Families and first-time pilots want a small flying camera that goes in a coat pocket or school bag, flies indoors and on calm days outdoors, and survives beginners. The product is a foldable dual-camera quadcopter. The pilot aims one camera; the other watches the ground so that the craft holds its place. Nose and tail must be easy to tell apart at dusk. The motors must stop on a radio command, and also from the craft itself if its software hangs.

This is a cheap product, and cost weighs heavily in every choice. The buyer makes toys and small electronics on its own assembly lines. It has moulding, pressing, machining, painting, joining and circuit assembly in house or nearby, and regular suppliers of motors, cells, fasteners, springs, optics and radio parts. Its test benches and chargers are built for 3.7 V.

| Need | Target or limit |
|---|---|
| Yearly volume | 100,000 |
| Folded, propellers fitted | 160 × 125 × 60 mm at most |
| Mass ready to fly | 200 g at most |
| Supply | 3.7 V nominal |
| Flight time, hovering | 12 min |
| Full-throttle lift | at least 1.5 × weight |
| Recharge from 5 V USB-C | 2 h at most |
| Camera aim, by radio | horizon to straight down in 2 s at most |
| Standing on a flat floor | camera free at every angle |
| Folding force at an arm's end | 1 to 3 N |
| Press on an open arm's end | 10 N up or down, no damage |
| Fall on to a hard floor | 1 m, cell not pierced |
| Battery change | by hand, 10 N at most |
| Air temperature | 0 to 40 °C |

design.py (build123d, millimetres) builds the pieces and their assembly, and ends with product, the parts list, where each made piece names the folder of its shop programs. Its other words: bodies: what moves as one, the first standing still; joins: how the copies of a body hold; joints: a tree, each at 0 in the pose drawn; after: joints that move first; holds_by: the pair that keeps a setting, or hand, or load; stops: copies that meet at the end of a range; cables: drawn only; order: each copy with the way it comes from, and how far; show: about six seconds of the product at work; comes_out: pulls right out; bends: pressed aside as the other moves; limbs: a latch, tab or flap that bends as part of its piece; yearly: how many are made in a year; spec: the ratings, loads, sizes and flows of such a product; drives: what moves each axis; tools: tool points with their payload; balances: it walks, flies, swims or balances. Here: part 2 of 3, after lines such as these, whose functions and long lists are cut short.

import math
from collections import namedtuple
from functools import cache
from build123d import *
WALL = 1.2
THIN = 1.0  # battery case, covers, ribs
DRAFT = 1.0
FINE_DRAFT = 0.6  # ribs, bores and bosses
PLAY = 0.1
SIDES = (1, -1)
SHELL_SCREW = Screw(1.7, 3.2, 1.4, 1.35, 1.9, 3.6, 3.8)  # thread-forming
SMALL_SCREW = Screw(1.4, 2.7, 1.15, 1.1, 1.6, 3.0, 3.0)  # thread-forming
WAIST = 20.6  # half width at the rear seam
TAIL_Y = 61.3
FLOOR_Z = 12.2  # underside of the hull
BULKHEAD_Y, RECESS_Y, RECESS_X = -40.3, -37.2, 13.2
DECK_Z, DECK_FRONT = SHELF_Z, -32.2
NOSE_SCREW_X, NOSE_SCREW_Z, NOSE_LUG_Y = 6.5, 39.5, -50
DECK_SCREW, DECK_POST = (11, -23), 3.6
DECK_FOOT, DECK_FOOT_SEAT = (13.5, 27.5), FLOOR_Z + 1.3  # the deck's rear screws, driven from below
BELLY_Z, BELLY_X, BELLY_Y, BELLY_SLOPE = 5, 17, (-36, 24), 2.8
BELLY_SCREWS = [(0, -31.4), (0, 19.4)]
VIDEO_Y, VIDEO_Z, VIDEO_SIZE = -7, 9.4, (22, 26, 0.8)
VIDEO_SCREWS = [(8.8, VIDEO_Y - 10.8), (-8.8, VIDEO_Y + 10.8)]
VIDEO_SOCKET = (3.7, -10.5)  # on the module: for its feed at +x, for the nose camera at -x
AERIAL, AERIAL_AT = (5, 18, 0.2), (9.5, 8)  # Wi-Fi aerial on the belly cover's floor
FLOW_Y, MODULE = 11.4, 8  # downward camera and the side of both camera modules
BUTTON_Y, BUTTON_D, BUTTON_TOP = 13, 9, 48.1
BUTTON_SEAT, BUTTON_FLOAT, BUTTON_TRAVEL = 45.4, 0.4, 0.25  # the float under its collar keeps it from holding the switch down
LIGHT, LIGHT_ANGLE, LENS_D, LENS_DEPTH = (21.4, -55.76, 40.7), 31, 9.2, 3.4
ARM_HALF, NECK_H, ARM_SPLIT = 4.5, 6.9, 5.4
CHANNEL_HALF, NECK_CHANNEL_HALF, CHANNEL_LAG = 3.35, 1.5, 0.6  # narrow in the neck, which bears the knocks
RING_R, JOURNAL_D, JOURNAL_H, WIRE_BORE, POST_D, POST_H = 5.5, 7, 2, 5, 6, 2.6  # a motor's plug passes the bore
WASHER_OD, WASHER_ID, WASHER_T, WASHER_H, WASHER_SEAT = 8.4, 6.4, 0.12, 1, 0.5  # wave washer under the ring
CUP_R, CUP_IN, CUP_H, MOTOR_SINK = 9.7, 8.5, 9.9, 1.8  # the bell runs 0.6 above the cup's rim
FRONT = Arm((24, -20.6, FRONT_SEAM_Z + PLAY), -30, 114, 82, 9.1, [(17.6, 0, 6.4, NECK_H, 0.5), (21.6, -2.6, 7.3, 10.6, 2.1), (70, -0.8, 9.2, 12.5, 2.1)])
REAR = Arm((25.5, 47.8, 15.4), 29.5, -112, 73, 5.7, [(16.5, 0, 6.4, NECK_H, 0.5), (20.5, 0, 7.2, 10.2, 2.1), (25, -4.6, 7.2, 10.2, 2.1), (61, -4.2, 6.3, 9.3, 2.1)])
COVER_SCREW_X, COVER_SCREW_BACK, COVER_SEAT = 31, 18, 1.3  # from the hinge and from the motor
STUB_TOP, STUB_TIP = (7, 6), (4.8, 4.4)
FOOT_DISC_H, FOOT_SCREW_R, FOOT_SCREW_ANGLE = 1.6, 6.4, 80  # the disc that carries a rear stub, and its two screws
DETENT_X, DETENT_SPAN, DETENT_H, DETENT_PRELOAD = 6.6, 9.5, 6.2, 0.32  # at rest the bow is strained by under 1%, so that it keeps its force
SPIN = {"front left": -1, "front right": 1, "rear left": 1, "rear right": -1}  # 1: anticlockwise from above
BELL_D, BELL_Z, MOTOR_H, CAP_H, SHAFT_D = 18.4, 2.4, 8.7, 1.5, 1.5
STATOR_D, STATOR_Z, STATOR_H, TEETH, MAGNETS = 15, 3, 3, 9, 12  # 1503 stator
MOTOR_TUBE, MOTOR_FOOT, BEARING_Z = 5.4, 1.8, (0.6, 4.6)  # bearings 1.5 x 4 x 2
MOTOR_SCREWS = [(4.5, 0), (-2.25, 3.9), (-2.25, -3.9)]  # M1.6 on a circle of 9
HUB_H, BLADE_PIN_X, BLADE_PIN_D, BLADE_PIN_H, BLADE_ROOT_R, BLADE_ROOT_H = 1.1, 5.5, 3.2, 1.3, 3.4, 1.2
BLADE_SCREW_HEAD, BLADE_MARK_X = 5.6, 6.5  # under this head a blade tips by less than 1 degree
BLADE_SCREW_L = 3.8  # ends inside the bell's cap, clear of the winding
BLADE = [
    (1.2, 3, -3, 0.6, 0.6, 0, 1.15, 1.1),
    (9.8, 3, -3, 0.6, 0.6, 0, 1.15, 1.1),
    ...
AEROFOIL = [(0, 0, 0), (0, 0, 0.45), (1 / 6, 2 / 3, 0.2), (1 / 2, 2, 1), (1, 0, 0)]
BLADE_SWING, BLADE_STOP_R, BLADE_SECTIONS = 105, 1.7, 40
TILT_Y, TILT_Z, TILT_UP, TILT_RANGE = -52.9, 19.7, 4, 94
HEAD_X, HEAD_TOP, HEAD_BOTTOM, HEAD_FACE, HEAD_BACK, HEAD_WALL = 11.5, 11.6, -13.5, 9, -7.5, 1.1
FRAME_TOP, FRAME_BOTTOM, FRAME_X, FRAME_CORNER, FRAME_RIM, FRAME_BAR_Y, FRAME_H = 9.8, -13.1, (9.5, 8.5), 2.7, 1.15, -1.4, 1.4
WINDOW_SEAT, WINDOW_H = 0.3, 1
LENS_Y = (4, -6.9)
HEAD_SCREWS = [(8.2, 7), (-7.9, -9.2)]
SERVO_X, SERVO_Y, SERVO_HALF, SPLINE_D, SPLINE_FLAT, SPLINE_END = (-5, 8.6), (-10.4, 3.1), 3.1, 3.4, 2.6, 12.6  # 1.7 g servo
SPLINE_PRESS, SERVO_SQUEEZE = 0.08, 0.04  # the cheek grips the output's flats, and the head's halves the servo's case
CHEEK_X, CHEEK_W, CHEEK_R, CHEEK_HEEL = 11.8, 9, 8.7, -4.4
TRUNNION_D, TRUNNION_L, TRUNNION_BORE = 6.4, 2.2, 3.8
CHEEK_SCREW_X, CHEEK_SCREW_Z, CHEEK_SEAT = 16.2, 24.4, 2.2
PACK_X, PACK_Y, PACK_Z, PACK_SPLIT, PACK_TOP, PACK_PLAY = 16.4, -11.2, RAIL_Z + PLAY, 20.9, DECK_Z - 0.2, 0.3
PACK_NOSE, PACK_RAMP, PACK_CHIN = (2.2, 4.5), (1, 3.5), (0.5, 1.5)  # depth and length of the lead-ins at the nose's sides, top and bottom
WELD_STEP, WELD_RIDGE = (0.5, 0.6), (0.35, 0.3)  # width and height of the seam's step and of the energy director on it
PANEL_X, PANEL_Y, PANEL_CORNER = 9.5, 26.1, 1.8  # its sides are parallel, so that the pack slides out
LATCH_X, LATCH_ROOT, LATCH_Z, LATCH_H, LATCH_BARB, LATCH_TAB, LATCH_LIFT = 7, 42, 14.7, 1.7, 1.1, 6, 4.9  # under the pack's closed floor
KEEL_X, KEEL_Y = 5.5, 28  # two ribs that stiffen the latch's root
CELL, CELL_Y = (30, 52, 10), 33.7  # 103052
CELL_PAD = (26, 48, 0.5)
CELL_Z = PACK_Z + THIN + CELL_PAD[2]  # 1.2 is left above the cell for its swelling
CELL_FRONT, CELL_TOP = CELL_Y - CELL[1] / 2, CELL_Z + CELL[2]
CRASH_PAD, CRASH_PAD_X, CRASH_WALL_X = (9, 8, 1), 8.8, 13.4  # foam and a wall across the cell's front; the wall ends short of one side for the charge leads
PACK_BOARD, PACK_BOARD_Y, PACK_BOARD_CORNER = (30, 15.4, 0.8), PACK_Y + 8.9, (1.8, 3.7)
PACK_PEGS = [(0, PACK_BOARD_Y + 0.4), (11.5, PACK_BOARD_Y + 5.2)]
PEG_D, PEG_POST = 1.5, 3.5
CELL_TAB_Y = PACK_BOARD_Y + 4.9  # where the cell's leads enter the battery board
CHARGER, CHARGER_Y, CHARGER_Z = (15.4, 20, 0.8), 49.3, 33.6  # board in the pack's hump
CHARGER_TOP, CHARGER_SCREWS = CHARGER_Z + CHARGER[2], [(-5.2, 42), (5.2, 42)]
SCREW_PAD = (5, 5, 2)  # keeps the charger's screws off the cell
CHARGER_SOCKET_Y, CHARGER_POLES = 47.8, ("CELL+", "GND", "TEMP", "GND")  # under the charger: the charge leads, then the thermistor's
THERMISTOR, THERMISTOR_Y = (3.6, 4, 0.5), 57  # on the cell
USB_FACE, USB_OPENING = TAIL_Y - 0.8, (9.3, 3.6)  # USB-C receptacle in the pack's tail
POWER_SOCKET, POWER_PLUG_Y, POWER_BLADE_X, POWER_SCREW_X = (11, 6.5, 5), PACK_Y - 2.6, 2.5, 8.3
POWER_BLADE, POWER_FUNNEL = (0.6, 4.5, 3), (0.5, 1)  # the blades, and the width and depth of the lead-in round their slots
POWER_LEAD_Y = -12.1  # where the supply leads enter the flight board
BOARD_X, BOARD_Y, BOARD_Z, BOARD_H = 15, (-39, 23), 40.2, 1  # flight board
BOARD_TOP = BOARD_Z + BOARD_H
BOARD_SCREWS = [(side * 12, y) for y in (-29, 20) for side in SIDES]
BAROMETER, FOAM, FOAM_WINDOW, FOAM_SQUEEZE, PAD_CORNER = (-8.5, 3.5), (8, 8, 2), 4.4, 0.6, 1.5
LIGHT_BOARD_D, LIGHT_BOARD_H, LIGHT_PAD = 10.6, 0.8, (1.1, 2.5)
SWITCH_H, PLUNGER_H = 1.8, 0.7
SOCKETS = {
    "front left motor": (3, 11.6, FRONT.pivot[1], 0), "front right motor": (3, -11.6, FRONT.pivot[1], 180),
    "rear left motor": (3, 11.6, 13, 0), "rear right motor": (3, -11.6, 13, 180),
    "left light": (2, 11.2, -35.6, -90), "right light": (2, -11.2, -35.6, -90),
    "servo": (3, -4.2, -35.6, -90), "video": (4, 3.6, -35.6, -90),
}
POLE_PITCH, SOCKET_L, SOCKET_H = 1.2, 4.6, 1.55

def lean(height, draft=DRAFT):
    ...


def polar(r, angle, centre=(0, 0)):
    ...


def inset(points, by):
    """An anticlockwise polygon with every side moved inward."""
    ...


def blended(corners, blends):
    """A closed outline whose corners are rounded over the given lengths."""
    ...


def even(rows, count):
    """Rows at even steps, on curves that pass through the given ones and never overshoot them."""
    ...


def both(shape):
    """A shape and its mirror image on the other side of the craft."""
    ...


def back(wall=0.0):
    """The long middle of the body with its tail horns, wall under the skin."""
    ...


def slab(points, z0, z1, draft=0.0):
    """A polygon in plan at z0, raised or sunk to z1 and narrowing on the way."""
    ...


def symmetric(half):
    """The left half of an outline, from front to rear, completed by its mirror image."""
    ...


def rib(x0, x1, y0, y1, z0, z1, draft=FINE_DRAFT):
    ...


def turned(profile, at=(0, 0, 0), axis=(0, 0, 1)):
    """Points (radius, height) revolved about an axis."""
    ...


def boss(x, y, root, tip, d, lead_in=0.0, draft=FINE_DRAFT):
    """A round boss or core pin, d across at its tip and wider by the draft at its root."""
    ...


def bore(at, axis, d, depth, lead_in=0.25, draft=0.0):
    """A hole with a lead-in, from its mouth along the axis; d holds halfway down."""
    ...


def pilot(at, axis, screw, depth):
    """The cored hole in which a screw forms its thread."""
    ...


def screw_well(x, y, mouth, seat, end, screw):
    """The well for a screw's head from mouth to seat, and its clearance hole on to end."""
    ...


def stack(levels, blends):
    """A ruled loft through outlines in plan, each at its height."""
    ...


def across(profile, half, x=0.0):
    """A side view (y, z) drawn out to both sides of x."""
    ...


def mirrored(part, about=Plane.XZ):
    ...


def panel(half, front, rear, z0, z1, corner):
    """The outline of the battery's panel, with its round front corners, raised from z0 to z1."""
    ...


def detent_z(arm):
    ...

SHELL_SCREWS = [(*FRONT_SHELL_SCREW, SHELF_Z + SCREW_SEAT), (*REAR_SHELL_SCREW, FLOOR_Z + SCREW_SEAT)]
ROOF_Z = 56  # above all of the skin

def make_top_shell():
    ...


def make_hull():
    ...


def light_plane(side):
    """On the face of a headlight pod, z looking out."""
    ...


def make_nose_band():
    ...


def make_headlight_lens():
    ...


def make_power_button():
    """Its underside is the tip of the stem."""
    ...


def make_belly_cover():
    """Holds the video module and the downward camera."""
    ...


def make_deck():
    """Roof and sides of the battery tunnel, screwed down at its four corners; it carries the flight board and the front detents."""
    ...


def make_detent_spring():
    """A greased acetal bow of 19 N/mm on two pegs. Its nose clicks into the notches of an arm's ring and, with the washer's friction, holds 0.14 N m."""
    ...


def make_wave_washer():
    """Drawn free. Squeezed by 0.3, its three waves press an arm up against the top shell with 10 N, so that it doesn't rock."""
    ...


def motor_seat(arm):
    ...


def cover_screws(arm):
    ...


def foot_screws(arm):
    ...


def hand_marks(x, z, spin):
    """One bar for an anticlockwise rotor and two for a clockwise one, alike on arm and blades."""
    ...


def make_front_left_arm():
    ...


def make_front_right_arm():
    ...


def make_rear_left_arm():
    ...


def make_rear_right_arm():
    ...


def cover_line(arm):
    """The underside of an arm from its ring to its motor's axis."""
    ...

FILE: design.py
def arm_cover(arm, stubbed):
    line, bottom = cover_line(arm), arm.cup_top - CUP_H
    with BuildPart() as cover:
        with BuildSketch(Plane.XZ):
            Polygon(*line, *[(x, z + THIN + (0.1 if 0 < k < len(line) - 2 else 0)) for k, (x, z) in enumerate(line)][::-1], align=None)
        extrude(amount=CHANNEL_HALF, both=True)
        neck, root = (row[0] + CHANNEL_LAG for row in arm.beam[:2])
        plan = [(0, NECK_CHANNEL_HALF), (neck, NECK_CHANNEL_HALF), (root, CHANNEL_HALF), (arm.length + 1, CHANNEL_HALF)]
        add(slab(inset([(x, -y) for x, y in plan] + plan[::-1], 1.5 * PLAY), -10, 10), mode=Mode.INTERSECT)
        add(bore((arm.length, 0, bottom), (0, 0, 1), 2 * (CUP_IN - 0.05), FOOT_DISC_H if stubbed else THIN, 0))
        for x, seat in cover_screws(arm):
            add(boss(x, 0, seat - 0.8, seat + THIN, SMALL_SCREW.well + 1.9))
            add(screw_well(x, 0, seat - COVER_SEAT - 0.3, seat, seat + THIN, SMALL_SCREW), mode=Mode.SUBTRACT)
        if stubbed:
            outline = lambda w, d: [(arm.length + x * w / 2, y * d / 2) for x, y in ((1, -1), (1, 1), (-1, 1), (-1, -1))]
            add(stack([(outline(*STUB_TIP), -arm.pivot[2]), (outline(*STUB_TOP), bottom)], [0.8] * 4))
            add(boss(arm.length, 0, bottom + FOOT_DISC_H, 2.4 - arm.pivot[2], 2.3, draft=4), mode=Mode.SUBTRACT)
            add([bore((x, y, bottom), (0, 0, 1), SMALL_SCREW.clear, FOOT_DISC_H, 0) for x, y in foot_screws(arm)], mode=Mode.SUBTRACT)
    return cover.part


def make_front_arm_cover():
    return arm_cover(FRONT, stubbed=False)


def make_rear_arm_cover():
    return arm_cover(REAR, stubbed=True)


# ================================================================ rotors
def tube(outer, inner, z0, z1):
    return turned([(inner / 2, z0), (outer / 2, z0), (outer / 2, z1), (inner / 2, z1)])


def make_motor_base():
    with BuildPart() as base:
        with BuildSketch():
            Circle(7)
            with PolarLocations(8.2, 3, start_angle=60):
                Circle(3.4, mode=Mode.SUBTRACT)
            with Locations(*MOTOR_SCREWS):
                Circle(0.8, mode=Mode.SUBTRACT)
        extrude(amount=MOTOR_FOOT)
        add(bore((0, 0, 0), (0, 0, 1), MOTOR_TUBE, BEARING_Z[1] + 2, 0))
        add(turned([(0, 0), (2, 0), (2, BEARING_Z[0] + 2), (1.6, BEARING_Z[0] + 2), (1.6, BEARING_Z[1]), (2, BEARING_Z[1]), (2, BEARING_Z[1] + 2), (0, BEARING_Z[1] + 2)]), mode=Mode.SUBTRACT)
    return base.part


def make_motor_stator():
    with BuildPart() as stator:
        with BuildSketch(Plane.XY.offset(STATOR_Z)):
            Circle(STATOR_D / 2)
            Circle(STATOR_D / 2 - 0.6, mode=Mode.SUBTRACT)
            with PolarLocations(STATOR_D / 2, TEETH, start_angle=180 / TEETH):
                Rectangle(2, 1, mode=Mode.SUBTRACT)
            with PolarLocations(5.1, TEETH):
                Rectangle(4, 1.1)
            Circle(3.4)
            Circle(MOTOR_TUBE / 2, mode=Mode.SUBTRACT)
        extrude(amount=STATOR_H)
    return stator.part


def make_motor_winding():
    with BuildPart() as winding:
        with BuildSketch(Plane.YZ.offset(3.7)) as inner:
            with Locations((0, STATOR_Z + STATOR_H / 2)):
                RectangleRounded(2.3, STATOR_H + 1.4, 0.9)
        with BuildSketch(Plane.YZ.offset(6.5)) as outer:
            with Locations((0, STATOR_Z + STATOR_H / 2)):
                RectangleRounded(3.6, STATOR_H + 1.8, 1.3)
        coil = loft(mode=Mode.PRIVATE)
        add([coil.rotate(Axis.Z, k * 360 / TEETH) for k in range(TEETH)])
        add(tube(8.2, 7.2, STATOR_Z - 0.6, STATOR_Z - 0.1))  # star point
        add(make_motor_stator(), mode=Mode.SUBTRACT)
    return winding.part


def make_motor_bearing():
    with BuildPart() as bearing:
        add(tube(4, SHAFT_D + 0.04, 0, 2))
        add([tube(3.3, 2.2, 0, 0.15), tube(3.3, 2.2, 1.85, 2)], mode=Mode.SUBTRACT)
    return bearing.part


def make_motor_shaft():
    """With its retaining clip."""
    r, clip = SHAFT_D / 2, BEARING_Z[0] - 0.05
    with BuildPart() as shaft:
        add(turned([(0, 0), (r, 0), (r, clip - 0.3), (1.5, clip - 0.3), (1.5, clip), (r, clip), (r, MOTOR_H + 1.7), (r - 0.3, MOTOR_H + 2), (0, MOTOR_H + 2)]))
    return shaft.part


def make_motor_bell():
    r = BELL_D / 2
    with BuildPart() as bell:
        add(turned([(r - 0.6, BELL_Z), (r, BELL_Z), (r, MOTOR_H - 0.3), (r - 0.3, MOTOR_H), (r - 0.6, MOTOR_H)]))
    return bell.part


def make_motor_magnets():
    """One bonded ring, magnetised in twelve poles."""
    with BuildPart() as ring:
        add(tube(BELL_D - 1.2, STATOR_D + 0.4, STATOR_Z - 0.2, STATOR_Z + STATOR_H + 0.2))
        with Locations((0, 0, STATOR_Z + STATOR_H / 2)):
            with PolarLocations(STATOR_D / 2, MAGNETS):
                Box(1.4, 0.6, STATOR_H + 1, mode=Mode.SUBTRACT)
    return ring.part


def cooling_windows():
    """The openings in the bell's cap and in the propeller hub."""
    with BuildSketch() as windows:
        for angle in (60, 120, 240, 300):
            SlotArc(Edge.make_circle(5.9, start_angle=angle - 9, end_angle=angle + 9), 3.2)
    return windows.sketch


def make_motor_cap():
    with BuildPart() as cap:
        add([tube(BELL_D - 1.2, SHAFT_D, MOTOR_H - CAP_H, MOTOR_H), tube(2.2, SHAFT_D, BEARING_Z[1] + 2.05, MOTOR_H)])
        extrude(cooling_windows(), MOTOR_H, dir=(0, 0, 1), mode=Mode.SUBTRACT)
        add([bore((side * BLADE_PIN_X, 0, MOTOR_H), (0, 0, -1), 1.4, CAP_H, 0) for side in SIDES], mode=Mode.SUBTRACT)
    return cap.part


def make_propeller_hub():
    with BuildPart() as hub:
        with BuildSketch():
            Circle(BELL_D / 2 - 0.2)
            add(cooling_windows(), mode=Mode.SUBTRACT)
        extrude(amount=HUB_H)
        swing = math.radians(BLADE_SWING)
        reach = (BLADE[0][1] + BLADE_STOP_R + 0.02 - BLADE_PIN_X * math.sin(swing)) / math.cos(swing)
        with BuildSketch(Plane.XY.offset(HUB_H)):  # the bar between the pins stops the blades
            SlotCenterToCenter(2 * reach, 2 * BLADE_STOP_R, rotation=90)
        extrude(amount=BLADE_PIN_H)
        add([boss(side * BLADE_PIN_X, 0, HUB_H, HUB_H + BLADE_PIN_H, BLADE_PIN_D, 0.15, 0) for side in SIDES])
        add([bore((x, 0, 0), (0, 0, 1), SHAFT_D + PLAY, HUB_H + BLADE_PIN_H, 0.2) for x in (BLADE_PIN_X, 0, -BLADE_PIN_X)], mode=Mode.SUBTRACT)
    return hub.part


def blade_arc(row, face):
    """Control points of a section's upper face (1), lower face (-1) or camber line (0), from the leading edge back."""
    x, lead, trail, lead_z, trail_z, camber, thick, edge = row
    return [(x, lead + (trail - lead) * s, lead_z + (trail_z - lead_z) * s + camber * c + face * (edge / 2 + (thick - edge) * t)) for s, c, t in AEROFOIL]


def blade_body(spin):
    """Drawn as for an anticlockwise rotor, with the marks of the given hand."""
    sections = []
    for row in even(BLADE, BLADE_SECTIONS):
        upper, lower = (blade_arc(row, face) for face in SIDES)
        sections.append(Wire([Edge.make_bezier(*upper), Edge.make_line(upper[-1], lower[-1]), Edge.make_bezier(*lower[::-1]), Edge.make_line(lower[0], upper[0])]))
    with BuildPart() as body:
        add(Solid.make_loft(sections))
        add(bore((0, 0, 0), (0, 0, 1), 2 * BLADE_ROOT_R, BLADE_ROOT_H, 0))
        add(bore((0, 0, 0), (0, 0, 1), BLADE_PIN_D + 0.2, BLADE_ROOT_H, 0.15), mode=Mode.SUBTRACT)
        add(hand_marks(BLADE_MARK_X, BLADE_ROOT_H, spin))
    return body.part


def make_anticlockwise_blade():
    return blade_body(1)


def make_clockwise_blade():
    return mirrored(blade_body(-1))


# ================================================================ camera; in the head, z looks ahead and y is up
def octagon(top, bottom, top_x, bottom_x, top_cut, bottom_cut):
    slope = (top_x - bottom_x) / (top - bottom)
    return symmetric([(bottom_x - bottom_cut, bottom), (bottom_x + slope * bottom_cut, bottom + bottom_cut), (top_x - slope * top_cut, top - top_cut), (top_x - top_cut, top)])


HEAD_SEAM = octagon(HEAD_TOP, HEAD_BOTTOM, HEAD_X, HEAD_X, 1.8, 2.2)
FRAME = octagon(FRAME_TOP, FRAME_BOTTOM, *FRAME_X, FRAME_CORNER, FRAME_CORNER)


def head_front(wall=0.0):
    waist = octagon(HEAD_TOP - 0.2, HEAD_BOTTOM + 0.07, HEAD_X - 0.2, HEAD_X - 0.5, 2, 2.6)
    return stack([(inset(HEAD_SEAM, wall), 0), (inset(waist, wall), 5.5 - wall / 4), (inset(FRAME, 0.8 * wall - 0.15), HEAD_FACE - wall)], [0.9] * 8)


def head_rear(wall=0.0):
    rounded = lambda by: octagon(HEAD_TOP - by, HEAD_BOTTOM + by, HEAD_X - 0.1 - by / 5, HEAD_X - 0.1 - by / 5, 1.8, 2.2)
    return stack([(inset(HEAD_SEAM, wall), 0), (inset(rounded(0.2), wall), -3), (inset(rounded(1.7), wall * 0.9), -6 + wall * 0.6), (inset(rounded(4.5), wall * 0.5), HEAD_BACK + wall)], [0.9] * 8)


def trunnion_bores():
    return [bore((side * (HEAD_X + 0.02), 0, 0), (-side, 0, 0), TRUNNION_D + 2 * PLAY, HEAD_WALL + 0.6) for side in SIDES]


def window_outline(upper, gap=0.0):
    """An opening of the lens frame, less a gap all round."""
    bar_x = FRAME_X[1] + (FRAME_X[0] - FRAME_X[1]) * (FRAME_BAR_Y - FRAME_BOTTOM) / (FRAME_TOP - FRAME_BOTTOM)
    half = [(bar_x, FRAME_BAR_Y - 0.45), *FRAME[2:4]] if upper else [*FRAME[:2], (bar_x, FRAME_BAR_Y + 0.45)]
    blends = [2, 0.9, 0.9] if upper else [0.9, 0.9, 2]
    return Face(blended([(x, y, 0) for x, y in inset(symmetric(half), FRAME_RIM + gap)], blends + blends[::-1]))


def lens_aperture():
    face, inner = HEAD_FACE + WINDOW_SEAT, HEAD_FACE - HEAD_WALL
    return turned([(0, face), (3.2, face), (2.2, inner), (0, inner)], (0, LENS_Y[0], 0))


def make_camera_front():
    inner = HEAD_FACE - HEAD_WALL
    with BuildPart() as housing:
        add(head_front())
        add(head_front(HEAD_WALL), mode=Mode.SUBTRACT)
        for upper in (True, False):  # seats of the windows, which also locate the frame
            extrude(Pos(Z=HEAD_FACE) * window_outline(upper, PLAY), WINDOW_SEAT, dir=(0, 0, 1))
        pocket = MODULE / 2 + PLAY
        add(both(rib(pocket, pocket + WALL, LENS_Y[0] - 0.2, LENS_Y[0] + 3.5, inner + 0.3, SERVO_HALF + 2)))  # camera module's pocket
        add([rib(x - WALL / 2, x + WALL / 2, SERVO_Y[0] + 1, -2, inner + 0.3, SERVO_HALF - SERVO_SQUEEZE) for x in (-2.5, 5)])  # pads that press the servo into its cradle
        for x, y in HEAD_SCREWS:
            add(boss(x, y, inner + 0.3, 0, SMALL_SCREW.boss).intersect(head_front(0.5)).solids())
            add(pilot((x, y, 0), (0, 0, 1), SMALL_SCREW, 4.6), mode=Mode.SUBTRACT)
        face = HEAD_FACE + WINDOW_SEAT
        add(lens_aperture(), mode=Mode.SUBTRACT)
        add(turned([(0, face), (3.2, face), (2.6, face - 0.45), (1.6, face - 0.45), (0, face - 0.15)], (0, LENS_Y[1], 0)), mode=Mode.SUBTRACT)  # the lower lens is a moulded dummy, as the second camera looks down from the belly
        add(trunnion_bores(), mode=Mode.SUBTRACT)
    return housing.part


def make_camera_rear():
    """Cradles the tilt servo."""
    (x0, x1), (y0, y1) = SERVO_X, SERVO_Y
    with BuildPart() as housing:
        add(head_rear())
        add(head_rear(HEAD_WALL), mode=Mode.SUBTRACT)
        cradle = [rib(x - WALL / 2, x + WALL / 2, HEAD_BOTTOM, y1 + 1.4, HEAD_BACK, -1) for x in (-2.5, 3)] + [rib(x0 - 1.3, HEAD_X, -5.2, -5.2 + WALL, HEAD_BACK, -1)]
        wells = [boss(x, y, HEAD_BACK, 0, SMALL_SCREW.well + 2) for x, y in HEAD_SCREWS]
        add([solid for feature in cradle + wells for solid in feature.intersect(head_rear(0.4)).solids()])
        add(rib(x0 - PLAY, x1 + PLAY, y0 - PLAY, y1 + PLAY, 0, -SERVO_HALF, 0), mode=Mode.SUBTRACT)
        add([screw_well(x, y, HEAD_BACK, -WALL, 0, SMALL_SCREW) for x, y in HEAD_SCREWS], mode=Mode.SUBTRACT)
        add(trunnion_bores(), mode=Mode.SUBTRACT)
    return housing.part


def make_lens_frame():
    with BuildPart() as frame:
        add(stack([(FRAME, 0), (inset(FRAME, 0.02), FRAME_H - 0.3), (inset(FRAME, 0.3), FRAME_H)], [0.7] * 8))
        for upper in (True, False):
            extrude(window_outline(upper), FRAME_H, dir=(0, 0, 1), mode=Mode.SUBTRACT)
    return frame.part


def window(upper):
    with BuildPart() as pane:
        extrude(window_outline(upper, PLAY), WINDOW_H, dir=(0, 0, 1))
    return pane.part


def make_upper_window():
    return window(upper=True)


def make_lower_window():
    return window(upper=False)


CHEEK_BACK = BULKHEAD_Y - TILT_Y


def cheek_screw_well():
    """In a cheek, x points to the tail, y up and z away from the head."""
    place = Plane((0, CHEEK_SCREW_Z - TILT_Z, CHEEK_SCREW_X - CHEEK_X), x_dir=(0, 1, 0), z_dir=(1, 0, 0))
    return place * screw_well(0, 0, -CHEEK_R - 1, CHEEK_BACK - CHEEK_SEAT, CHEEK_BACK + 0.1, SHELL_SCREW)


def cheek_cable_slot():
    """The slot in which the cables are laid."""
    return rib(0, CHEEK_BACK + 1, -1.45, 1.45, -TRUNNION_L, CHEEK_W - 2.6)


def cheek(hollow_trunnion):
    back_at = lambda y: CHEEK_BACK + 0.03 + lean(CHEEK_SCREW_Z - TILT_Z - y, FINE_DRAFT)
    with BuildPart() as body:
        with BuildSketch():
            with BuildLine():
                heel = polar(CHEEK_R, -67)
                Polyline(heel, (back_at(CHEEK_HEEL), CHEEK_HEEL), (back_at(CHEEK_R), CHEEK_R), (0, CHEEK_R))
                ThreePointArc((0, CHEEK_R), (-CHEEK_R, 0), heel)
            make_face()
        extrude(amount=CHEEK_W, taper=FINE_DRAFT)
        chamfer(body.faces().sort_by(Axis.Z)[-1].edges(), 0.5)
        with BuildSketch() as pocket:
            with BuildLine():
                inner, roof = CHEEK_R - 1.3, 1.6
                heel = polar(inner, -67)
                Polyline(heel, (CHEEK_BACK - 1.3, CHEEK_HEEL + 0.9), (CHEEK_BACK - 1.3, roof), (-math.sqrt(inner**2 - roof**2), roof))
                ThreePointArc((-math.sqrt(inner**2 - roof**2), roof), polar(inner, -120), heel)
            make_face()
        extrude(amount=CHEEK_W - WALL, taper=FINE_DRAFT, mode=Mode.SUBTRACT)
        add([boss(0, 0, CHEEK_W - 1, 0, TRUNNION_D + 0.6), boss(0, 0, 0, -TRUNNION_L, TRUNNION_D, 0.3, 0)])
        add(rib(CHEEK_BACK - 0.5, CHEEK_BACK + 1.5, 2.2, CHEEK_R - 0.6, 0, RECESS_X - CHEEK_X - 0.2, 0))  # key that hooks round the edge of the hull's recess
        if hollow_trunnion:
            add(boss(0, 0, -TRUNNION_L, CHEEK_W - WALL, TRUNNION_BORE - 0.2), mode=Mode.SUBTRACT)
            add(cheek_cable_slot(), mode=Mode.SUBTRACT)
        else:
            with BuildSketch(Plane.XY.offset(-TRUNNION_L)):  # socket into which the servo's flatted output is pressed
                Circle((SPLINE_D + PLAY) / 2)
                Rectangle(SPLINE_D + 1, SPLINE_FLAT - SPLINE_PRESS, mode=Mode.INTERSECT)
            extrude(amount=SPLINE_END + 0.3 - CHEEK_X + TRUNNION_L, mode=Mode.SUBTRACT)
            add(turned([(0, 0), (SPLINE_D / 2 + 0.3, 0), (SPLINE_FLAT / 2 - 0.2, 0.6), (0, 0.6)], (0, 0, -TRUNNION_L)), mode=Mode.SUBTRACT)  # lead-in
            add(boss(0, 0, 0, CHEEK_W - WALL, 2.2), mode=Mode.SUBTRACT)
        add(cheek_screw_well(), mode=Mode.SUBTRACT)
        fillet([edge for edge in body.edges(Select.LAST) if edge.bounding_box().max.X < -CHEEK_R / 2], 0.35)
    return body.part


def make_drive_cheek():
    return cheek(hollow_trunnion=False)


def make_cable_cheek():
    return mirrored(cheek(hollow_trunnion=True), Plane.XY)


def make_servo_case():
    (x0, x1), (y0, y1) = SERVO_X, SERVO_Y
    with BuildPart() as case:
        add(rib(x0, x1, y0, y1, -SERVO_HALF, SERVO_HALF, 0))
        fillet(case.edges().filter_by(Axis.X), 0.5)
        add(turned([(0, 0), (1.25, 0), (1.25, 1), (1.85, 1), (1.85, 2.1), (1.25, 2.1), (1.25, 4), (0, 4)], (x1, 0, 0), (-1, 0, 0)), mode=Mode.SUBTRACT)
    return case.part


def make_servo_output():
    """Along +x, with two flats."""
    x1 = SERVO_X[1]
    with BuildPart() as output:
        add(turned([(0, -3.9), (1.2, -3.9), (1.2, -2.05), (1.8, -2.05), (1.8, -1.05), (1.2, -1.05), (1.2, 0.3), (SPLINE_D / 2, 0.3), (SPLINE_D / 2, SPLINE_END - x1 - 0.3), (SPLINE_D / 2 - 0.3, SPLINE_END - x1), (0, SPLINE_END - x1)], (x1, 0, 0), (1, 0, 0)))
        add([rib(x1 + 0.2, SPLINE_END + 1, -3, 3, side * SPLINE_FLAT / 2, side * 3, 0) for side in SIDES], mode=Mode.SUBTRACT)
    return output.part


def make_camera_module():
    """Its lens looks along +z from the holder's face."""
    with BuildPart() as module:
        Box(MODULE, MODULE, 4.5, align=(Align.CENTER, Align.CENTER, Align.MAX))
        add(turned([(0, 0), (2.1, 0), (2.1, 0.9), (1.3, 0.9), (1.1, 0.6), (0, 0.8)]))
    return module.part


def video_socket(side):
    return Location((side * VIDEO_SOCKET[0], VIDEO_SOCKET[1], VIDEO_SIZE[2]), (0, 0, -90))


def make_video_module():
    sockets = [video_socket(1) * socket(4), video_socket(-1) * socket(3)]
    with BuildPart() as module:
        with BuildSketch():
            RectangleRounded(*VIDEO_SIZE[:2], 1.5)
            with Locations(*[(x, y - VIDEO_Y) for x, y in VIDEO_SCREWS]):
                Circle(SMALL_SCREW.clear / 2, mode=Mode.SUBTRACT)
        extrude(amount=VIDEO_SIZE[2])
        add(rib(-6, 8, -6, 7, VIDEO_SIZE[2], 2.6, 0))  # shield
        add(rib(-4, 4, 9.5, 12.5, VIDEO_SIZE[2], 2, 0))  # socket of the flow camera's ribbon
        add(sockets)
    return module.part


def make_video_aerial():
    with BuildPart() as aerial:
        with BuildSketch():
            RectangleRounded(*AERIAL[:2], 0.8)
        extrude(amount=AERIAL[2])
    return aerial.part


# ================================================================ battery and boards
def pack_outline(wall=0.0):
    return inset(symmetric([(PACK_X - PACK_NOSE[0], PACK_Y), (PACK_X, PACK_Y + PACK_NOSE[1]), (PACK_X, TAIL_Y)]), wall)


def nose_ramp(z, way, size):
    """What a lead-in takes off the pack's nose, below (way -1) or above (1) the level z."""
    deep, long = size
    return across([(PACK_Y - long, z + way * 2 * deep), (PACK_Y + 2 * long, z - way * deep), (PACK_Y - long, z - way * deep)], PACK_X + 1)


def seam_ring(foot, crest, z, high):
    """A ring along the pack's seam; foot and crest say how far inside the skin its two faces lie."""
    outer, inner = (stack([(pack_outline(a), z), (pack_outline(b), z + high)], None) for a, b in zip(foot, crest))
    return outer.cut(inner)


def pack_hump(wall=0.0):
    """The part of the pack that rises into the back."""
    base = lean(ROOF_Z - PACK_TOP, FINE_DRAFT) / 2
    return panel(PANEL_X + base - wall, PANEL_Y + wall - base, TAIL_Y - 0.7 - wall, PACK_TOP - 2 * wall - 0.5, ROOF_Z, PANEL_CORNER - wall / 2).intersect(Pos(Z=-wall) * back()).solids()[0]


def socket_notch():
    half = POWER_SOCKET[0] / 2 + 0.15
    return rib(-half, half, PACK_Y - 1, PACK_Y + 2, PACK_SPLIT, PACK_SPLIT + POWER_SOCKET[2] + 0.15)


def usb_port(reach=1.0):
    with BuildPart() as port:
        with BuildSketch(Plane.XZ.offset(-USB_FACE - reach)):
            with Locations((0, CHARGER_TOP + USB_OPENING[1] / 2 - 0.15)):
                RectangleRounded(*USB_OPENING, 0.4)
        extrude(amount=reach + THIN)
    return port.part

def make_battery_top():
    with BuildPart() as case:
        add([slab(pack_outline(), PACK_SPLIT, PACK_TOP, FINE_DRAFT).cut(nose_ramp(PACK_TOP, -1, PACK_RAMP)), pack_hump()])
        add([slab(pack_outline(THIN), PACK_SPLIT, PACK_TOP - THIN, FINE_DRAFT).cut(nose_ramp(PACK_TOP - THIN, -1, PACK_RAMP)), pack_hump(THIN)], mode=Mode.SUBTRACT)
        # the wall that stops the cell in a crash, with a notch for its tabs and a web to each post
        face, roof, over_tabs = CELL_FRONT - CRASH_PAD[2], PACK_TOP - THIN / 2, CELL_Z + 5.5
        add(rib(THIN / 2 - PACK_X, CRASH_WALL_X, face - 1.1, face, roof, PACK_SPLIT))
        add(rib(-POWER_BLADE_X - 1.3, POWER_BLADE_X + 1.3, face - 2, face + 1, PACK_SPLIT, over_tabs), mode=Mode.SUBTRACT)
        add([rib(x - 0.5, x + 0.5, y, face - 0.5, roof, z) for (x, y), z in zip(PACK_PEGS, (over_tabs, PACK_SPLIT))])
        rebate = (WELD_STEP[0] - 0.03, THIN + 0.05)
        add(seam_ring(rebate, rebate, PACK_SPLIT, WELD_STEP[1]), mode=Mode.SUBTRACT)
        for x, y in PACK_PEGS:  # posts that take the pegs and hold the board down
            add(boss(x, y, PACK_TOP - 0.5, PACK_SPLIT, PEG_POST))
            add(bore((x, y, PACK_SPLIT), (0, 0, 1), PEG_D + 2 * PLAY, 3, 0.1), mode=Mode.SUBTRACT)
        for x, y in CHARGER_SCREWS:
            add(boss(x, y, ROOF_Z, CHARGER_TOP, SMALL_SCREW.boss).intersect(Pos(Z=-THIN / 2) * back()).solids())
            add(pilot((x, y, CHARGER_TOP), (0, 0, 1), SMALL_SCREW, 5), mode=Mode.SUBTRACT)
        add([socket_notch(), usb_port()], mode=Mode.SUBTRACT)
    return case.part


def latch_gap():
    """Side view of the room between the latch and the floor, out to the end of the thumb's ledge; it widens toward the tail."""
    end, top, under_ledge = TAIL_Y + LATCH_TAB, LATCH_Z + LATCH_H, PACK_SPLIT - 1.4
    return [(end, top - 0.25), (LATCH_ROOT + 0.5, top), (LATCH_ROOT, top + 0.5), (LATCH_ROOT, PACK_Z - 0.6), (LATCH_ROOT + 0.35, PACK_Z - 0.25), (TAIL_Y, PACK_Z - 0.03), (TAIL_Y, under_ledge), (end, under_ledge + 0.1)]


def grip_ridges(z, way):
    """Side view of three ridges that stand up (way 1) or down from the level z, steep toward the pack."""
    pitch = 1.6
    first = TAIL_Y + LATCH_TAB - 3 * pitch
    return [point for k in range(3) for point in ((first + k * pitch + 0.5, z), (first + k * pitch + 0.7, z + way * 0.5), (first + k * pitch + 1.2, z + way * 0.5), (first + (k + 1) * pitch, z))]


def battery_bottom(welded):
    """A closed tray. The latch under it is pinched against a ledge with 4 to 5 N, and the pack drawn out by the two."""
    floor, catch, barb, heel = PACK_Z + THIN, TAIL_Y - WALL - PACK_PLAY, LATCH_Z - PLAY - LATCH_BARB, LATCH_ROOT - LATCH_H
    with BuildPart() as case:
        with BuildSketch(Plane.YZ):
            latch = [(heel, LATCH_Z), (catch - 3.2, LATCH_Z), (catch - 0.6, barb), (catch, barb), (catch, LATCH_Z), *grip_ridges(LATCH_Z, -1)]
            inside = [(TAIL_Y - THIN / 2, PACK_SPLIT), (TAIL_Y - THIN / 2, floor - THIN / 2), (heel - 0.1, floor - THIN / 2)]
            Polygon(*latch, *latch_gap(), *grip_ridges(PACK_SPLIT, 1)[::-1], *inside, align=None)
        extrude(amount=LATCH_X, both=True)
        add(rib(-LATCH_X, LATCH_X, KEEL_Y, TAIL_Y + 2 * LATCH_TAB, PACK_SPLIT + 1, barb - 1), mode=Mode.INTERSECT)
        keel = across([(KEEL_Y, PACK_Z + 0.1), (heel, LATCH_Z), (heel + 0.5, LATCH_Z), (heel + 0.5, PACK_Z + 0.1)], LATCH_X)
        add(both(keel.intersect(rib(KEEL_X - 0.55, KEEL_X + 0.55, KEEL_Y - 1, LATCH_ROOT, floor, barb)).solids()[0]))
        add(slab(pack_outline(), PACK_SPLIT, PACK_Z, DRAFT).cut(nose_ramp(PACK_Z, 1, PACK_CHIN), slab(pack_outline(THIN), PACK_SPLIT, floor, DRAFT)))
        # the step locates the upper half. It is moulded with an energy director, which the weld melts and spreads over its width
        step, (wide, high), crest = (WELD_STEP[0] + 0.03, THIN), WELD_RIDGE, 0.06
        middle, melt = sum(step) / 2, 0 if welded else high * (wide + crest) / 2 / (step[1] - step[0])
        add(seam_ring(step, step, PACK_SPLIT, WELD_STEP[1] - melt))
        if not welded:
            add(seam_ring((middle - wide / 2, middle + wide / 2), (middle - crest / 2, middle + crest / 2), PACK_SPLIT + WELD_STEP[1] - melt, high))
        add(socket_notch(), mode=Mode.SUBTRACT)
        ledge = PACK_SPLIT - PACK_BOARD[2]
        for x, y in PACK_PEGS:
            add([boss(x, y, floor, ledge, PEG_POST), boss(x, y, ledge, PACK_SPLIT + 2, PEG_D, 0.25, 0)])
        add(rib(-5, 5, PACK_Y + 0.5, PACK_Y + 2.6, floor, ledge))
    return case.part


def make_battery_bottom():
    return battery_bottom(welded=True)


def make_cell():
    with BuildPart() as cell:
        Box(*CELL, align=(Align.CENTER, Align.CENTER, Align.MIN))
        fillet(cell.edges().filter_by(Axis.Y), 2)
    return cell.part


def make_cell_thermistor():
    with BuildPart() as film:
        with BuildSketch():
            RectangleRounded(*THERMISTOR[:2], 0.5)
        extrude(amount=THERMISTOR[2])
    return film.part


def pad(size, window=0):
    with BuildPart() as foam:
        with BuildSketch():
            RectangleRounded(*size[:2], PAD_CORNER)
            if window:
                Circle(window / 2, mode=Mode.SUBTRACT)
        extrude(amount=size[2])
    return foam.part


def make_cell_pad():
    return pad(CELL_PAD)


def make_crash_pad():
    return pad(CRASH_PAD)


def make_screw_pad():
    return pad(SCREW_PAD)


def make_barometer_foam():
    return pad(FOAM, FOAM_WINDOW)


def make_battery_board():
    with BuildPart() as board:
        with BuildSketch():
            x, y = PACK_BOARD[0] / 2, PACK_BOARD[1] / 2
            outline = Polygon(*symmetric([(x - PACK_BOARD_CORNER[0], -y), (x, PACK_BOARD_CORNER[1] - y), (x, y)]), align=None)
            fillet(outline.vertices(), 1)
            with Locations(*[(x, y - PACK_BOARD_Y) for x, y in PACK_PEGS]):
                Circle(PEG_D / 2 + PLAY, mode=Mode.SUBTRACT)
        extrude(amount=PACK_BOARD[2])
    return board.part


def make_charger_board():
    with BuildPart() as board:
        with BuildSketch():
            RectangleRounded(*CHARGER[:2], 1)
            with Locations(*[(x, y - CHARGER_Y) for x, y in CHARGER_SCREWS]):
                Circle(SMALL_SCREW.clear / 2, mode=Mode.SUBTRACT)
        extrude(amount=CHARGER[2])
    return board.part


def make_flight_board():
    with BuildPart() as board:
        with BuildSketch():
            with Locations((0, sum(BOARD_Y) / 2)):
                RectangleRounded(2 * BOARD_X, BOARD_Y[1] - BOARD_Y[0], 2)
            with Locations(*BOARD_SCREWS):
                Circle(SMALL_SCREW.clear / 2, mode=Mode.SUBTRACT)
        extrude(amount=BOARD_H)
    return board.part


def make_light_board():
    with BuildPart() as board:
        with BuildSketch():
            Circle(LIGHT_BOARD_D / 2)
        extrude(amount=LIGHT_BOARD_H)
    return board.part


def power_blades(steps):
    """Both blades, or their slots: steps of (distance from the plug's face, growth all round)."""
    wide, _, high = POWER_BLADE
    section = lambda x, y, by: Wire.make_polygon([(x + u * (wide / 2 + by), y, POWER_SOCKET[2] / 2 + v * (high / 2 + by)) for u, v in ((1, -1), (1, 1), (-1, 1), (-1, -1))])
    return [Solid.make_loft([section(side * POWER_BLADE_X, *step) for step in steps], ruled=True) for side in SIDES]


def make_power_socket():
    """Its mouth is at y = 0. The funnels take up more than the pack's play in its bay."""
    with BuildPart() as socket:
        Box(*POWER_SOCKET, align=(Align.CENTER, Align.MIN, Align.MIN))
        add(power_blades([(0, POWER_FUNNEL[0]), (POWER_FUNNEL[1], 0.03), (POWER_BLADE[1] + 0.3, 0.03)]), mode=Mode.SUBTRACT)
    return socket.part


def make_power_plug():
    """Its face is at y = 0."""
    middle = POWER_PLUG_Y - PACK_Y
    with BuildPart() as plug:
        with BuildSketch():
            with Locations((0, middle)):
                RectangleRounded(2 * POWER_SCREW_X + 4.4, 4.6, 1.5)
                with Locations((POWER_SCREW_X, 0), (-POWER_SCREW_X, 0)):
                    Circle(SHELL_SCREW.clear / 2, mode=Mode.SUBTRACT)
        extrude(amount=WALL)
        add([rib(-6.4, 6.4, 2 * middle, 0, 0, 5.5, 0), *power_blades([(0, 0), (POWER_BLADE[1] - 0.6, 0), (POWER_BLADE[1], -0.2)])])
    return plug.part


def socket(poles):
    """Molex Pico-EZmate: the plug drops in from above and its leads leave along +x."""
    half = (poles + 1.5) * POLE_PITCH / 2
    with BuildPart() as housing:
        add(rib(-SOCKET_L / 2, SOCKET_L / 2, -half, half, 0, SOCKET_H - 0.15, 0))
        add(plug(poles), mode=Mode.SUBTRACT)
    return housing.part


def plug(poles):
    half = (poles + 0.3) * POLE_PITCH / 2
    with BuildPart() as housing:
        add([rib(0.5 - SOCKET_L / 2, SOCKET_L / 2, -half, half, 0.3, SOCKET_H, 0), rib(-1.4, -0.6, half, half + 0.35, 0.3, SOCKET_H, 0)])  # with its key
        add(rib(0.4, 1.6, -half - 0.3, half + 0.3, 0.5, 0.85, 0))  # catches
    return housing.part


def make_switch_base():
    with BuildPart() as base:
        Box(4.2, 3.2, SWITCH_H, align=(Align.CENTER, Align.CENTER, Align.MIN))
        add(turned([(0, 0.4), (1.35, 0.4), (1.35, 1.1 + BUTTON_TRAVEL), (1.05, 1.1 + BUTTON_TRAVEL), (1.05, SWITCH_H), (0, SWITCH_H)]), mode=Mode.SUBTRACT)
    return base.part


def make_switch_plunger():
    with BuildPart() as plunger:
        add(turned([(0, 0.4 + BUTTON_TRAVEL), (1.3, 0.4 + BUTTON_TRAVEL), (1.3, 1.1 + BUTTON_TRAVEL), (1, 1.1 + BUTTON_TRAVEL), (1, SWITCH_H + PLUNGER_H), (0, SWITCH_H + PLUNGER_H)]))
    return plunger.part


# ================================================================ screws
def screw(d, length, head, head_h, pointed=True):
    """A cross-recessed screw; the origin is under its head."""
    tip = [(0, -length), (0.1 * d, -length), (d / 2, 0.8 * d - length)] if pointed else [(0, -length), (0.38 * d, -length), (d / 2, 0.12 * d - length)]
    with BuildPart() as body:
        add(turned([*tip, (d / 2, 0), (head / 2, 0), (head / 2, 0.55 * head_h), (0.35 * head, head_h), (0, head_h)]))
        with Locations((0, 0, head_h)):
            for turn in (0, 90):
                Box(d, 0.22 * d, head_h, rotation=(0, 0, turn), mode=Mode.SUBTRACT)
    return body.part


def tapping(size, length):
    return screw(size.d, length, size.head, size.head_h)


# ================================================================ places
ARMS = {"front left": (FRONT, 1), "front right": (FRONT, -1), "rear left": (REAR, 1), "rear right": (REAR, -1)}
ROTOR_ANGLE = {"front left": 65, "front right": 110, "rear left": 150, "rear right": 25}
DOWN = Rot(180, 0, 0)  # for a screw driven from below
VIDEO = Pos(0, VIDEO_Y, VIDEO_Z)
CHARGER_SOCKET = Pos(0, CHARGER_SOCKET_Y, CHARGER_Z) * DOWN * Rot(0, 0, 90)  # its leads leave toward the nose
HEAD = Location((0, TILT_Y, TILT_Z), (90 - TILT_UP, 0, 0))


def arm_place(name):
    arm, side = ARMS[name]
    x, y, z = arm.pivot
    return Location((side * x, y, z), (0, 0, arm.heading if side > 0 else 180 - arm.heading))


def motor_place(name):
    arm = ARMS[name][0]
    return arm_place(name) * Pos(arm.length, 0, motor_seat(arm))


def rotor_place(name):
    return Location(motor_place(name).position, (0, 0, ROTOR_ANGLE[name]))


def blade_place(name, k):
    return rotor_place(name) * Rot(0, 0, 180 * k) * Pos(BLADE_PIN_X, 0, MOTOR_H + HUB_H + PLAY / 2)


def cheek_place(side):
    return Plane((side * CHEEK_X, TILT_Y, TILT_Z), x_dir=(0, 1, 0), z_dir=(1, 0, 0)).location


def socket_place(name):
    _, x, y, angle = SOCKETS[name]
    return Location((x, y, BOARD_TOP), (0, 0, angle))


if __name__ == "__main__":
    front_cover, rear_cover, detent, hub, lens, light_board = make_front_arm_cover(), make_rear_arm_cover(), make_detent_spring(), make_propeller_hub(), make_headlight_lens(), make_light_board()
    base, stator, winding, bearing = make_motor_base(), make_motor_stator(), make_motor_winding(), make_motor_bearing()
    shaft, bell, magnets, cap = make_motor_shaft(), make_motor_bell(), make_motor_magnets(), make_motor_cap()
    left_blade, right_blade, camera_module, wave_washer = make_anticlockwise_blade(), make_clockwise_blade(), make_camera_module(), make_wave_washer()
    long_screw, short_screw, head_screw, small_screw = tapping(SHELL_SCREW, 6), tapping(SHELL_SCREW, 5), tapping(SMALL_SCREW, 5), tapping(SMALL_SCREW, 4)
    screw_pad, crash_pad = make_screw_pad(), make_crash_pad()
    motor_screw, blade_screw = screw(1.6, 3, 3.2, 1.3, pointed=False), screw(1.4, BLADE_SCREW_L, BLADE_SCREW_HEAD, 0.55, pointed=False)
    sockets, plugs = ({poles: make(poles) for poles in (2, 3, 4)} for make in (socket, plug))
    with_poles = lambda poles: [socket_place(name) for name in SOCKETS if SOCKETS[name][0] == poles]
    assembly = Compound(children=[
        Location() * make_hull(),  # Hull-1
        Location() * make_top_shell(),  # Top shell-1
        Location() * make_nose_band(),  # Nose band-1
        Location() * make_belly_cover(),  # Belly cover-1
        Location() * make_deck(),  # Deck-1
        *[light_plane(side).location * lens for side in SIDES],  # Headlight lens
        *[light_plane(side).location * Pos(Z=-LENS_DEPTH - LIGHT_BOARD_H) * light_board for side in SIDES],  # Light board
        Pos(0, BUTTON_Y, BOARD_TOP + SWITCH_H + PLUNGER_H) * make_power_button(),  # Power button-1
        arm_place("front left") * make_front_left_arm(),  # Front left arm-1
        arm_place("front right") * make_front_right_arm(),  # Front right arm-1
        arm_place("rear left") * make_rear_left_arm(),  # Rear left arm-1
        arm_place("rear right") * make_rear_right_arm(),  # Rear right arm-1
        *[arm_place(name) * front_cover for name in ARMS if "front" in name],  # Front arm cover
        *[arm_place(name) * rear_cover for name in ARMS if "rear" in name],  # Rear arm cover
        *[Location((side * (arm.pivot[0] - DETENT_X), arm.pivot[1], detent_z(arm)), (0, 0, 90 - 90 * side)) * detent for arm, side in ARMS.values()],  # Detent spring
        *[arm_place(name) * Pos(Z=(WASHER_SEAT - PLAY - WASHER_H) / 2) * wave_washer for name in ARMS],  # Wave washer
        *[motor_place(name) * base for name in ARMS],  # Motor base
        *[motor_place(name) * stator for name in ARMS],  # Motor stator
        *[motor_place(name) * winding for name in ARMS],  # Motor winding
        *[motor_place(name) * Pos(Z=z) * bearing for name in ARMS for z in BEARING_Z],  # Motor bearing
        *[rotor_place(name) * shaft for name in ARMS],  # Motor shaft
        *[rotor_place(name) * bell for name in ARMS],  # Motor bell
        *[rotor_place(name) * magnets for name in ARMS],  # Motor magnet ring
        *[rotor_place(name) * cap for name in ARMS],  # Motor cap
        *[rotor_place(name) * Pos(Z=MOTOR_H) * hub for name in ARMS],  # Propeller hub
        *[blade_place(name, k) * left_blade for name in ARMS if SPIN[name] > 0 for k in (0, 1)],  # Anticlockwise blade
        *[blade_place(name, k) * right_blade for name in ARMS if SPIN[name] < 0 for k in (0, 1)],  # Clockwise blade
        HEAD * make_camera_front(),  # Camera front-1
        HEAD * make_camera_rear(),  # Camera rear-1
        HEAD * Pos(Z=HEAD_FACE) * make_lens_frame(),  # Lens frame-1
        HEAD * Pos(Z=HEAD_FACE + WINDOW_SEAT) * make_upper_window(),  # Upper window-1
        HEAD * Pos(Z=HEAD_FACE + WINDOW_SEAT) * make_lower_window(),  # Lower window-1
        HEAD * Pos(0, LENS_Y[0], HEAD_FACE - HEAD_WALL) * camera_module,  # Nose camera-1
        HEAD * make_servo_case(),  # Tilt servo case-1
        Pos(0, TILT_Y, TILT_Z) * make_servo_output(),  # Tilt servo output-1
        cheek_place(1) * make_drive_cheek(),  # Drive cheek-1
        cheek_place(-1) * make_cable_cheek(),  # Cable cheek-1
        Pos(0, FLOW_Y, BELLY_Z + HEAD_WALL) * DOWN * camera_module,  # Flow camera-1
        VIDEO * make_video_module(),  # Video module-1
        VIDEO * video_socket(-1) * plug(3),  # Camera plug-1
        Pos(*AERIAL_AT, BELLY_Z + HEAD_WALL) * make_video_aerial(),  # Video aerial-1
        Pos(Z=BOARD_Z) * make_flight_board(),  # Flight board-1
        Pos(*BAROMETER, BOARD_TOP) * make_barometer_foam(),  # Barometer foam-1
        Pos(0, BUTTON_Y, BOARD_TOP) * make_switch_base(),  # Power switch base-1
        Pos(0, BUTTON_Y, BOARD_TOP) * make_switch_plunger(),  # Power switch plunger-1
        *[place * sockets[2] for place in with_poles(2)],  # Two-pole socket
        *[place * sockets[3] for place in with_poles(3)],  # Three-pole socket
        *[place * sockets[4] for place in (*with_poles(4), CHARGER_SOCKET)],  # Four-pole socket
        *[place * plugs[2] for place in with_poles(2)],  # Two-pole plug
        *[place * plugs[3] for place in with_poles(3)],  # Three-pole plug
        *[place * plugs[4] for place in (*with_poles(4), CHARGER_SOCKET, VIDEO * video_socket(1))],  # Four-pole plug
        Pos(0, PACK_Y, PACK_SPLIT) * make_power_plug(),  # Power plug-1
        Location() * make_battery_top(),  # Battery top-1
        Location() * make_battery_bottom(),  # Battery bottom-1
        Pos(0, CELL_Y, CELL_Z) * make_cell(),  # Cell-1
        Pos(0, THERMISTOR_Y, CELL_TOP) * make_cell_thermistor(),  # Cell thermistor-1
        Pos(0, CELL_Y, PACK_Z + THIN) * make_cell_pad(),  # Cell pad-1
        *[Pos(side * CRASH_PAD_X, CELL_FRONT, PACK_SPLIT + CRASH_PAD[1] / 2) * Rot(90, 0, 0) * crash_pad for side in SIDES],  # Crash pad
        *[Pos(x, y, CELL_TOP) * screw_pad for x, y in CHARGER_SCREWS],  # Screw pad
        Pos(0, PACK_BOARD_Y, PACK_SPLIT - PACK_BOARD[2]) * make_battery_board(),  # Battery board-1
        Pos(0, CHARGER_Y, CHARGER_Z) * make_charger_board(),  # Charger board-1
        Pos(0, PACK_Y, PACK_SPLIT) * make_power_socket(),  # Power socket-1
        *[Pos(side * x, y, seat) * DOWN * long_screw for x, y, seat in SHELL_SCREWS for side in SIDES],  # Shell screw
        *[Pos(side * CHEEK_SCREW_X, BULKHEAD_Y - CHEEK_SEAT, CHEEK_SCREW_Z) * Rot(90, 0, 0) * long_screw for side in SIDES],  # Cheek screw
        *[Pos(side * NOSE_SCREW_X, NOSE_LUG_Y + 1.24, NOSE_SCREW_Z) * Rot(-90, 0, 0) * long_screw for side in SIDES],  # Nose screw
        *[Pos(x, y, FLOOR_Z - 1.5) * DOWN * short_screw for x, y in BELLY_SCREWS],  # Belly screw
        *[Pos(side * DECK_SCREW[0], DECK_SCREW[1], DECK_Z + WALL) * short_screw for side in SIDES],  # Deck screw
        *[Pos(side * DECK_FOOT[0], DECK_FOOT[1], DECK_FOOT_SEAT) * DOWN * small_screw for side in SIDES],  # Skirt screw
        *[Pos(side * POWER_SCREW_X, POWER_PLUG_Y, PACK_SPLIT + WALL) * short_screw for side in SIDES],  # Plug screw
        *[Pos(x, y, BOARD_TOP) * small_screw for x, y in BOARD_SCREWS],  # Board screw
        *[Pos(x, y, VIDEO_Z + VIDEO_SIZE[2]) * small_screw for x, y in VIDEO_SCREWS],  # Video screw
        *[Pos(x, y, CHARGER_Z) * DOWN * small_screw for x, y in CHARGER_SCREWS],  # Charger screw
        *[HEAD * Pos(x, y, -WALL) * DOWN * head_screw for x, y in HEAD_SCREWS],  # Camera screw
        *[arm_place(name) * Pos(x, 0, seat) * DOWN * small_screw for name in ARMS for x, seat in cover_screws(ARMS[name][0])],  # Cover screw
        *[arm_place(name) * Pos(x, y, REAR.cup_top - CUP_H) * DOWN * head_screw for name in ARMS if "rear" in name for x, y in foot_screws(REAR)],  # Foot screw
        *[motor_place(name) * Pos(x, y, -WALL) * DOWN * motor_screw for name in ARMS for x, y in MOTOR_SCREWS],  # Motor screw
        *[blade_place(name, k) * Pos(Z=BLADE_PIN_H - PLAY / 2) * blade_screw for name in ARMS for k in (0, 1)],  # Blade screw
    ])


# ================================================================ wiring
LEAD_D, LEAD_PITCH, LANE = 0.7, 0.78, 2.2  # motor leads, 28 AWG in PTFE
AHEAD, ASTERN, RISE, SINK = (0, -1, 0), (0, 1, 0), (0, 0, 1), (0, 0, -1)


def via(body, at, way, place=Location()):
    """A point of a cable with the way in which it runs there."""
    point = (place * Pos(*at)).position
    return [body, list(point), list((place * Pos(*at) * Pos(*way)).position - point)]


def cable(d, colour, *through):
    return {"d": d, "finish": f"{colour} plastic", "through": list(through)}


def into_plug(place, pin=1, poles=1):
    """The end of a lead at a pin of a plug, counted as on the socket's footprint."""
    body = "battery" if place is CHARGER_SOCKET else "body"
    return via(body, (SOCKET_L / 2, (pin - (poles + 1) / 2) * POLE_PITCH, 0.95), (-1, 0, 0), place)


def motor_lead(name, k):
    """One of three phases: along the arm's channel, up through the hinge's axis, and to its plug."""
    (arm, side), body, place = ARMS[name], f"{name} arm", arm_place(name)
    x, y, z = arm.pivot
    across, seat, inward = k * LEAD_PITCH, motor_seat(arm), (-side, 0, 0)
    lane, high = (LANE if k >= 0 else -LANE), (3.4 if k == 0 else 4.3)
    along = [(arm.length - 4.8, across, seat + 0.4), (arm.length - 9, across, seat + 0.1), (arm.length - COVER_SCREW_BACK + 1, lane, high), (COVER_SCREW_X - 1.5, lane, high), (arm.beam[1][0] - 2, across, 3.7), (3.2, across, 3.7)]
    way = [via(body, at, (-1, 0, 0), place) for at in along] + [via(body, (0.6, across, 6.3), RISE, place)]
    y += side * across
    over = z + NECK_H + JOURNAL_H + 1
    way += [via("body", (side * (x + 0.2), y, over - 2.4), RISE), via("body", (side * (x - 2.2), y, over), inward)]
    if arm is REAR:  # up beside the battery, then forward over it
        wall = WAIST - WALL - 1.4
        way += [via("body", (side * (wall + 2.5), y, over), inward), via("body", (side * wall, y, over + 2.5), RISE), via("body", (side * wall, y, PACK_TOP + 1), RISE)]
        high, plug_y = PACK_TOP + 5 + side * across, SOCKETS[f"{name} motor"][2] + side * k * POLE_PITCH
        way += [via("body", (side * (wall - 2.4), 41, high), AHEAD), via("body", (side * (wall - 2.2), 34, high + 1), AHEAD), via("body", (side * (wall - 0.8), plug_y + 3.3, BOARD_TOP + 0.95), AHEAD)]
    return cable(LEAD_D, ("red", "black", "white")[k + 1], *way, into_plug(socket_place(f"{name} motor"), k + 2, 3))


def light_lead(side, pole):
    """The red lead joins the LED's anode to VSW on pin 1, the black one its return to the transistor on pin 2."""
    name = "left light" if side > 0 else "right light"
    return cable(0.6, "red" if pole > 0 else "black", via("body", (pole * LIGHT_PAD[0], LIGHT_PAD[1], -LENS_DEPTH - LIGHT_BOARD_H), SINK, light_plane(side).location), into_plug(socket_place(name), 1 if pole > 0 else 2, 2))


def out_of_head(up):
    """From the hollow trunnion through the cheek and the bulkhead into the hull."""
    z = TILT_Z + up
    return [via("body", (1.2 - CHEEK_SCREW_X + 2.2, TILT_Y, z), (-1, 0, 0)), via("body", (-CHEEK_SCREW_X, TILT_Y + 3.4, z), ASTERN), via("body", (-CHEEK_SCREW_X, BULKHEAD_Y + 6.6, z), ASTERN)]


def servo_lead(k):
    step = 0.5 * k
    up, x = step - 0.55, SOCKETS["servo"][1] + k * POLE_PITCH
    head = [via("camera head", (at, up, 0), (-1, 0, 0), HEAD) for at in (SERVO_X[0], -10.2)]
    hull = [via("body", (-12.5 - step, -29, 22), (0.7, 0, 1)), via("body", (-7 + 2 * step, -35, 33.6), (0.1, -0.6, 1)), via("body", (x, -42.2, 38.5), RISE)]
    return cable(0.45, ("brown", "red", "orange")[k + 1], *head, *out_of_head(up), *hull, into_plug(socket_place("servo"), k + 2, 3))


def power_lead(side):
    """Soldered to plug and board on the bench. Its loop lets the board lie aside while the plug is screwed down."""
    x, low, high = side * POWER_BLADE_X, PACK_SPLIT + 1.8, DECK_Z + 2
    r, face = (high - low) / 2, 2 * POWER_PLUG_Y - PACK_Y
    turn = face - 5.5
    way = [((x, face, low), AHEAD), ((x, turn, low), AHEAD), ((x, turn - r, low + r), RISE), ((x, turn, high), ASTERN), ((x, POWER_LEAD_Y - r, high), ASTERN), ((x, POWER_LEAD_Y, BOARD_Z), RISE)]
    return cable(1.8, "red" if side > 0 else "black", *(via("body", *point) for point in way))


def cell_tab(side):
    x = side * POWER_BLADE_X
    return cable(1, "red" if side > 0 else "black", via("battery", (x, CELL_FRONT, CELL_Z + 4.5), AHEAD), via("battery", (x, CELL_TAB_Y, PACK_SPLIT), SINK))


def to_charger(pin):
    """A loop in the pack's hump, long enough to plug the charger in while the case lies open."""
    end = into_plug(CHARGER_SOCKET, pin, len(CHARGER_POLES))
    x, y, r, low = end[1][0], PANEL_Y + 7, 4.5, end[1][2]
    loop = [((x + 1.4, y, low), ASTERN), ((x + 1.1, y + r, low + r), RISE), ((x + 0.7, y, low + 2 * r), AHEAD), ((x + 0.3, y - r, low + r), SINK), ((x, y + 1, low - 1), ASTERN)]
    return [*(via("battery", *point) for point in loop), end]
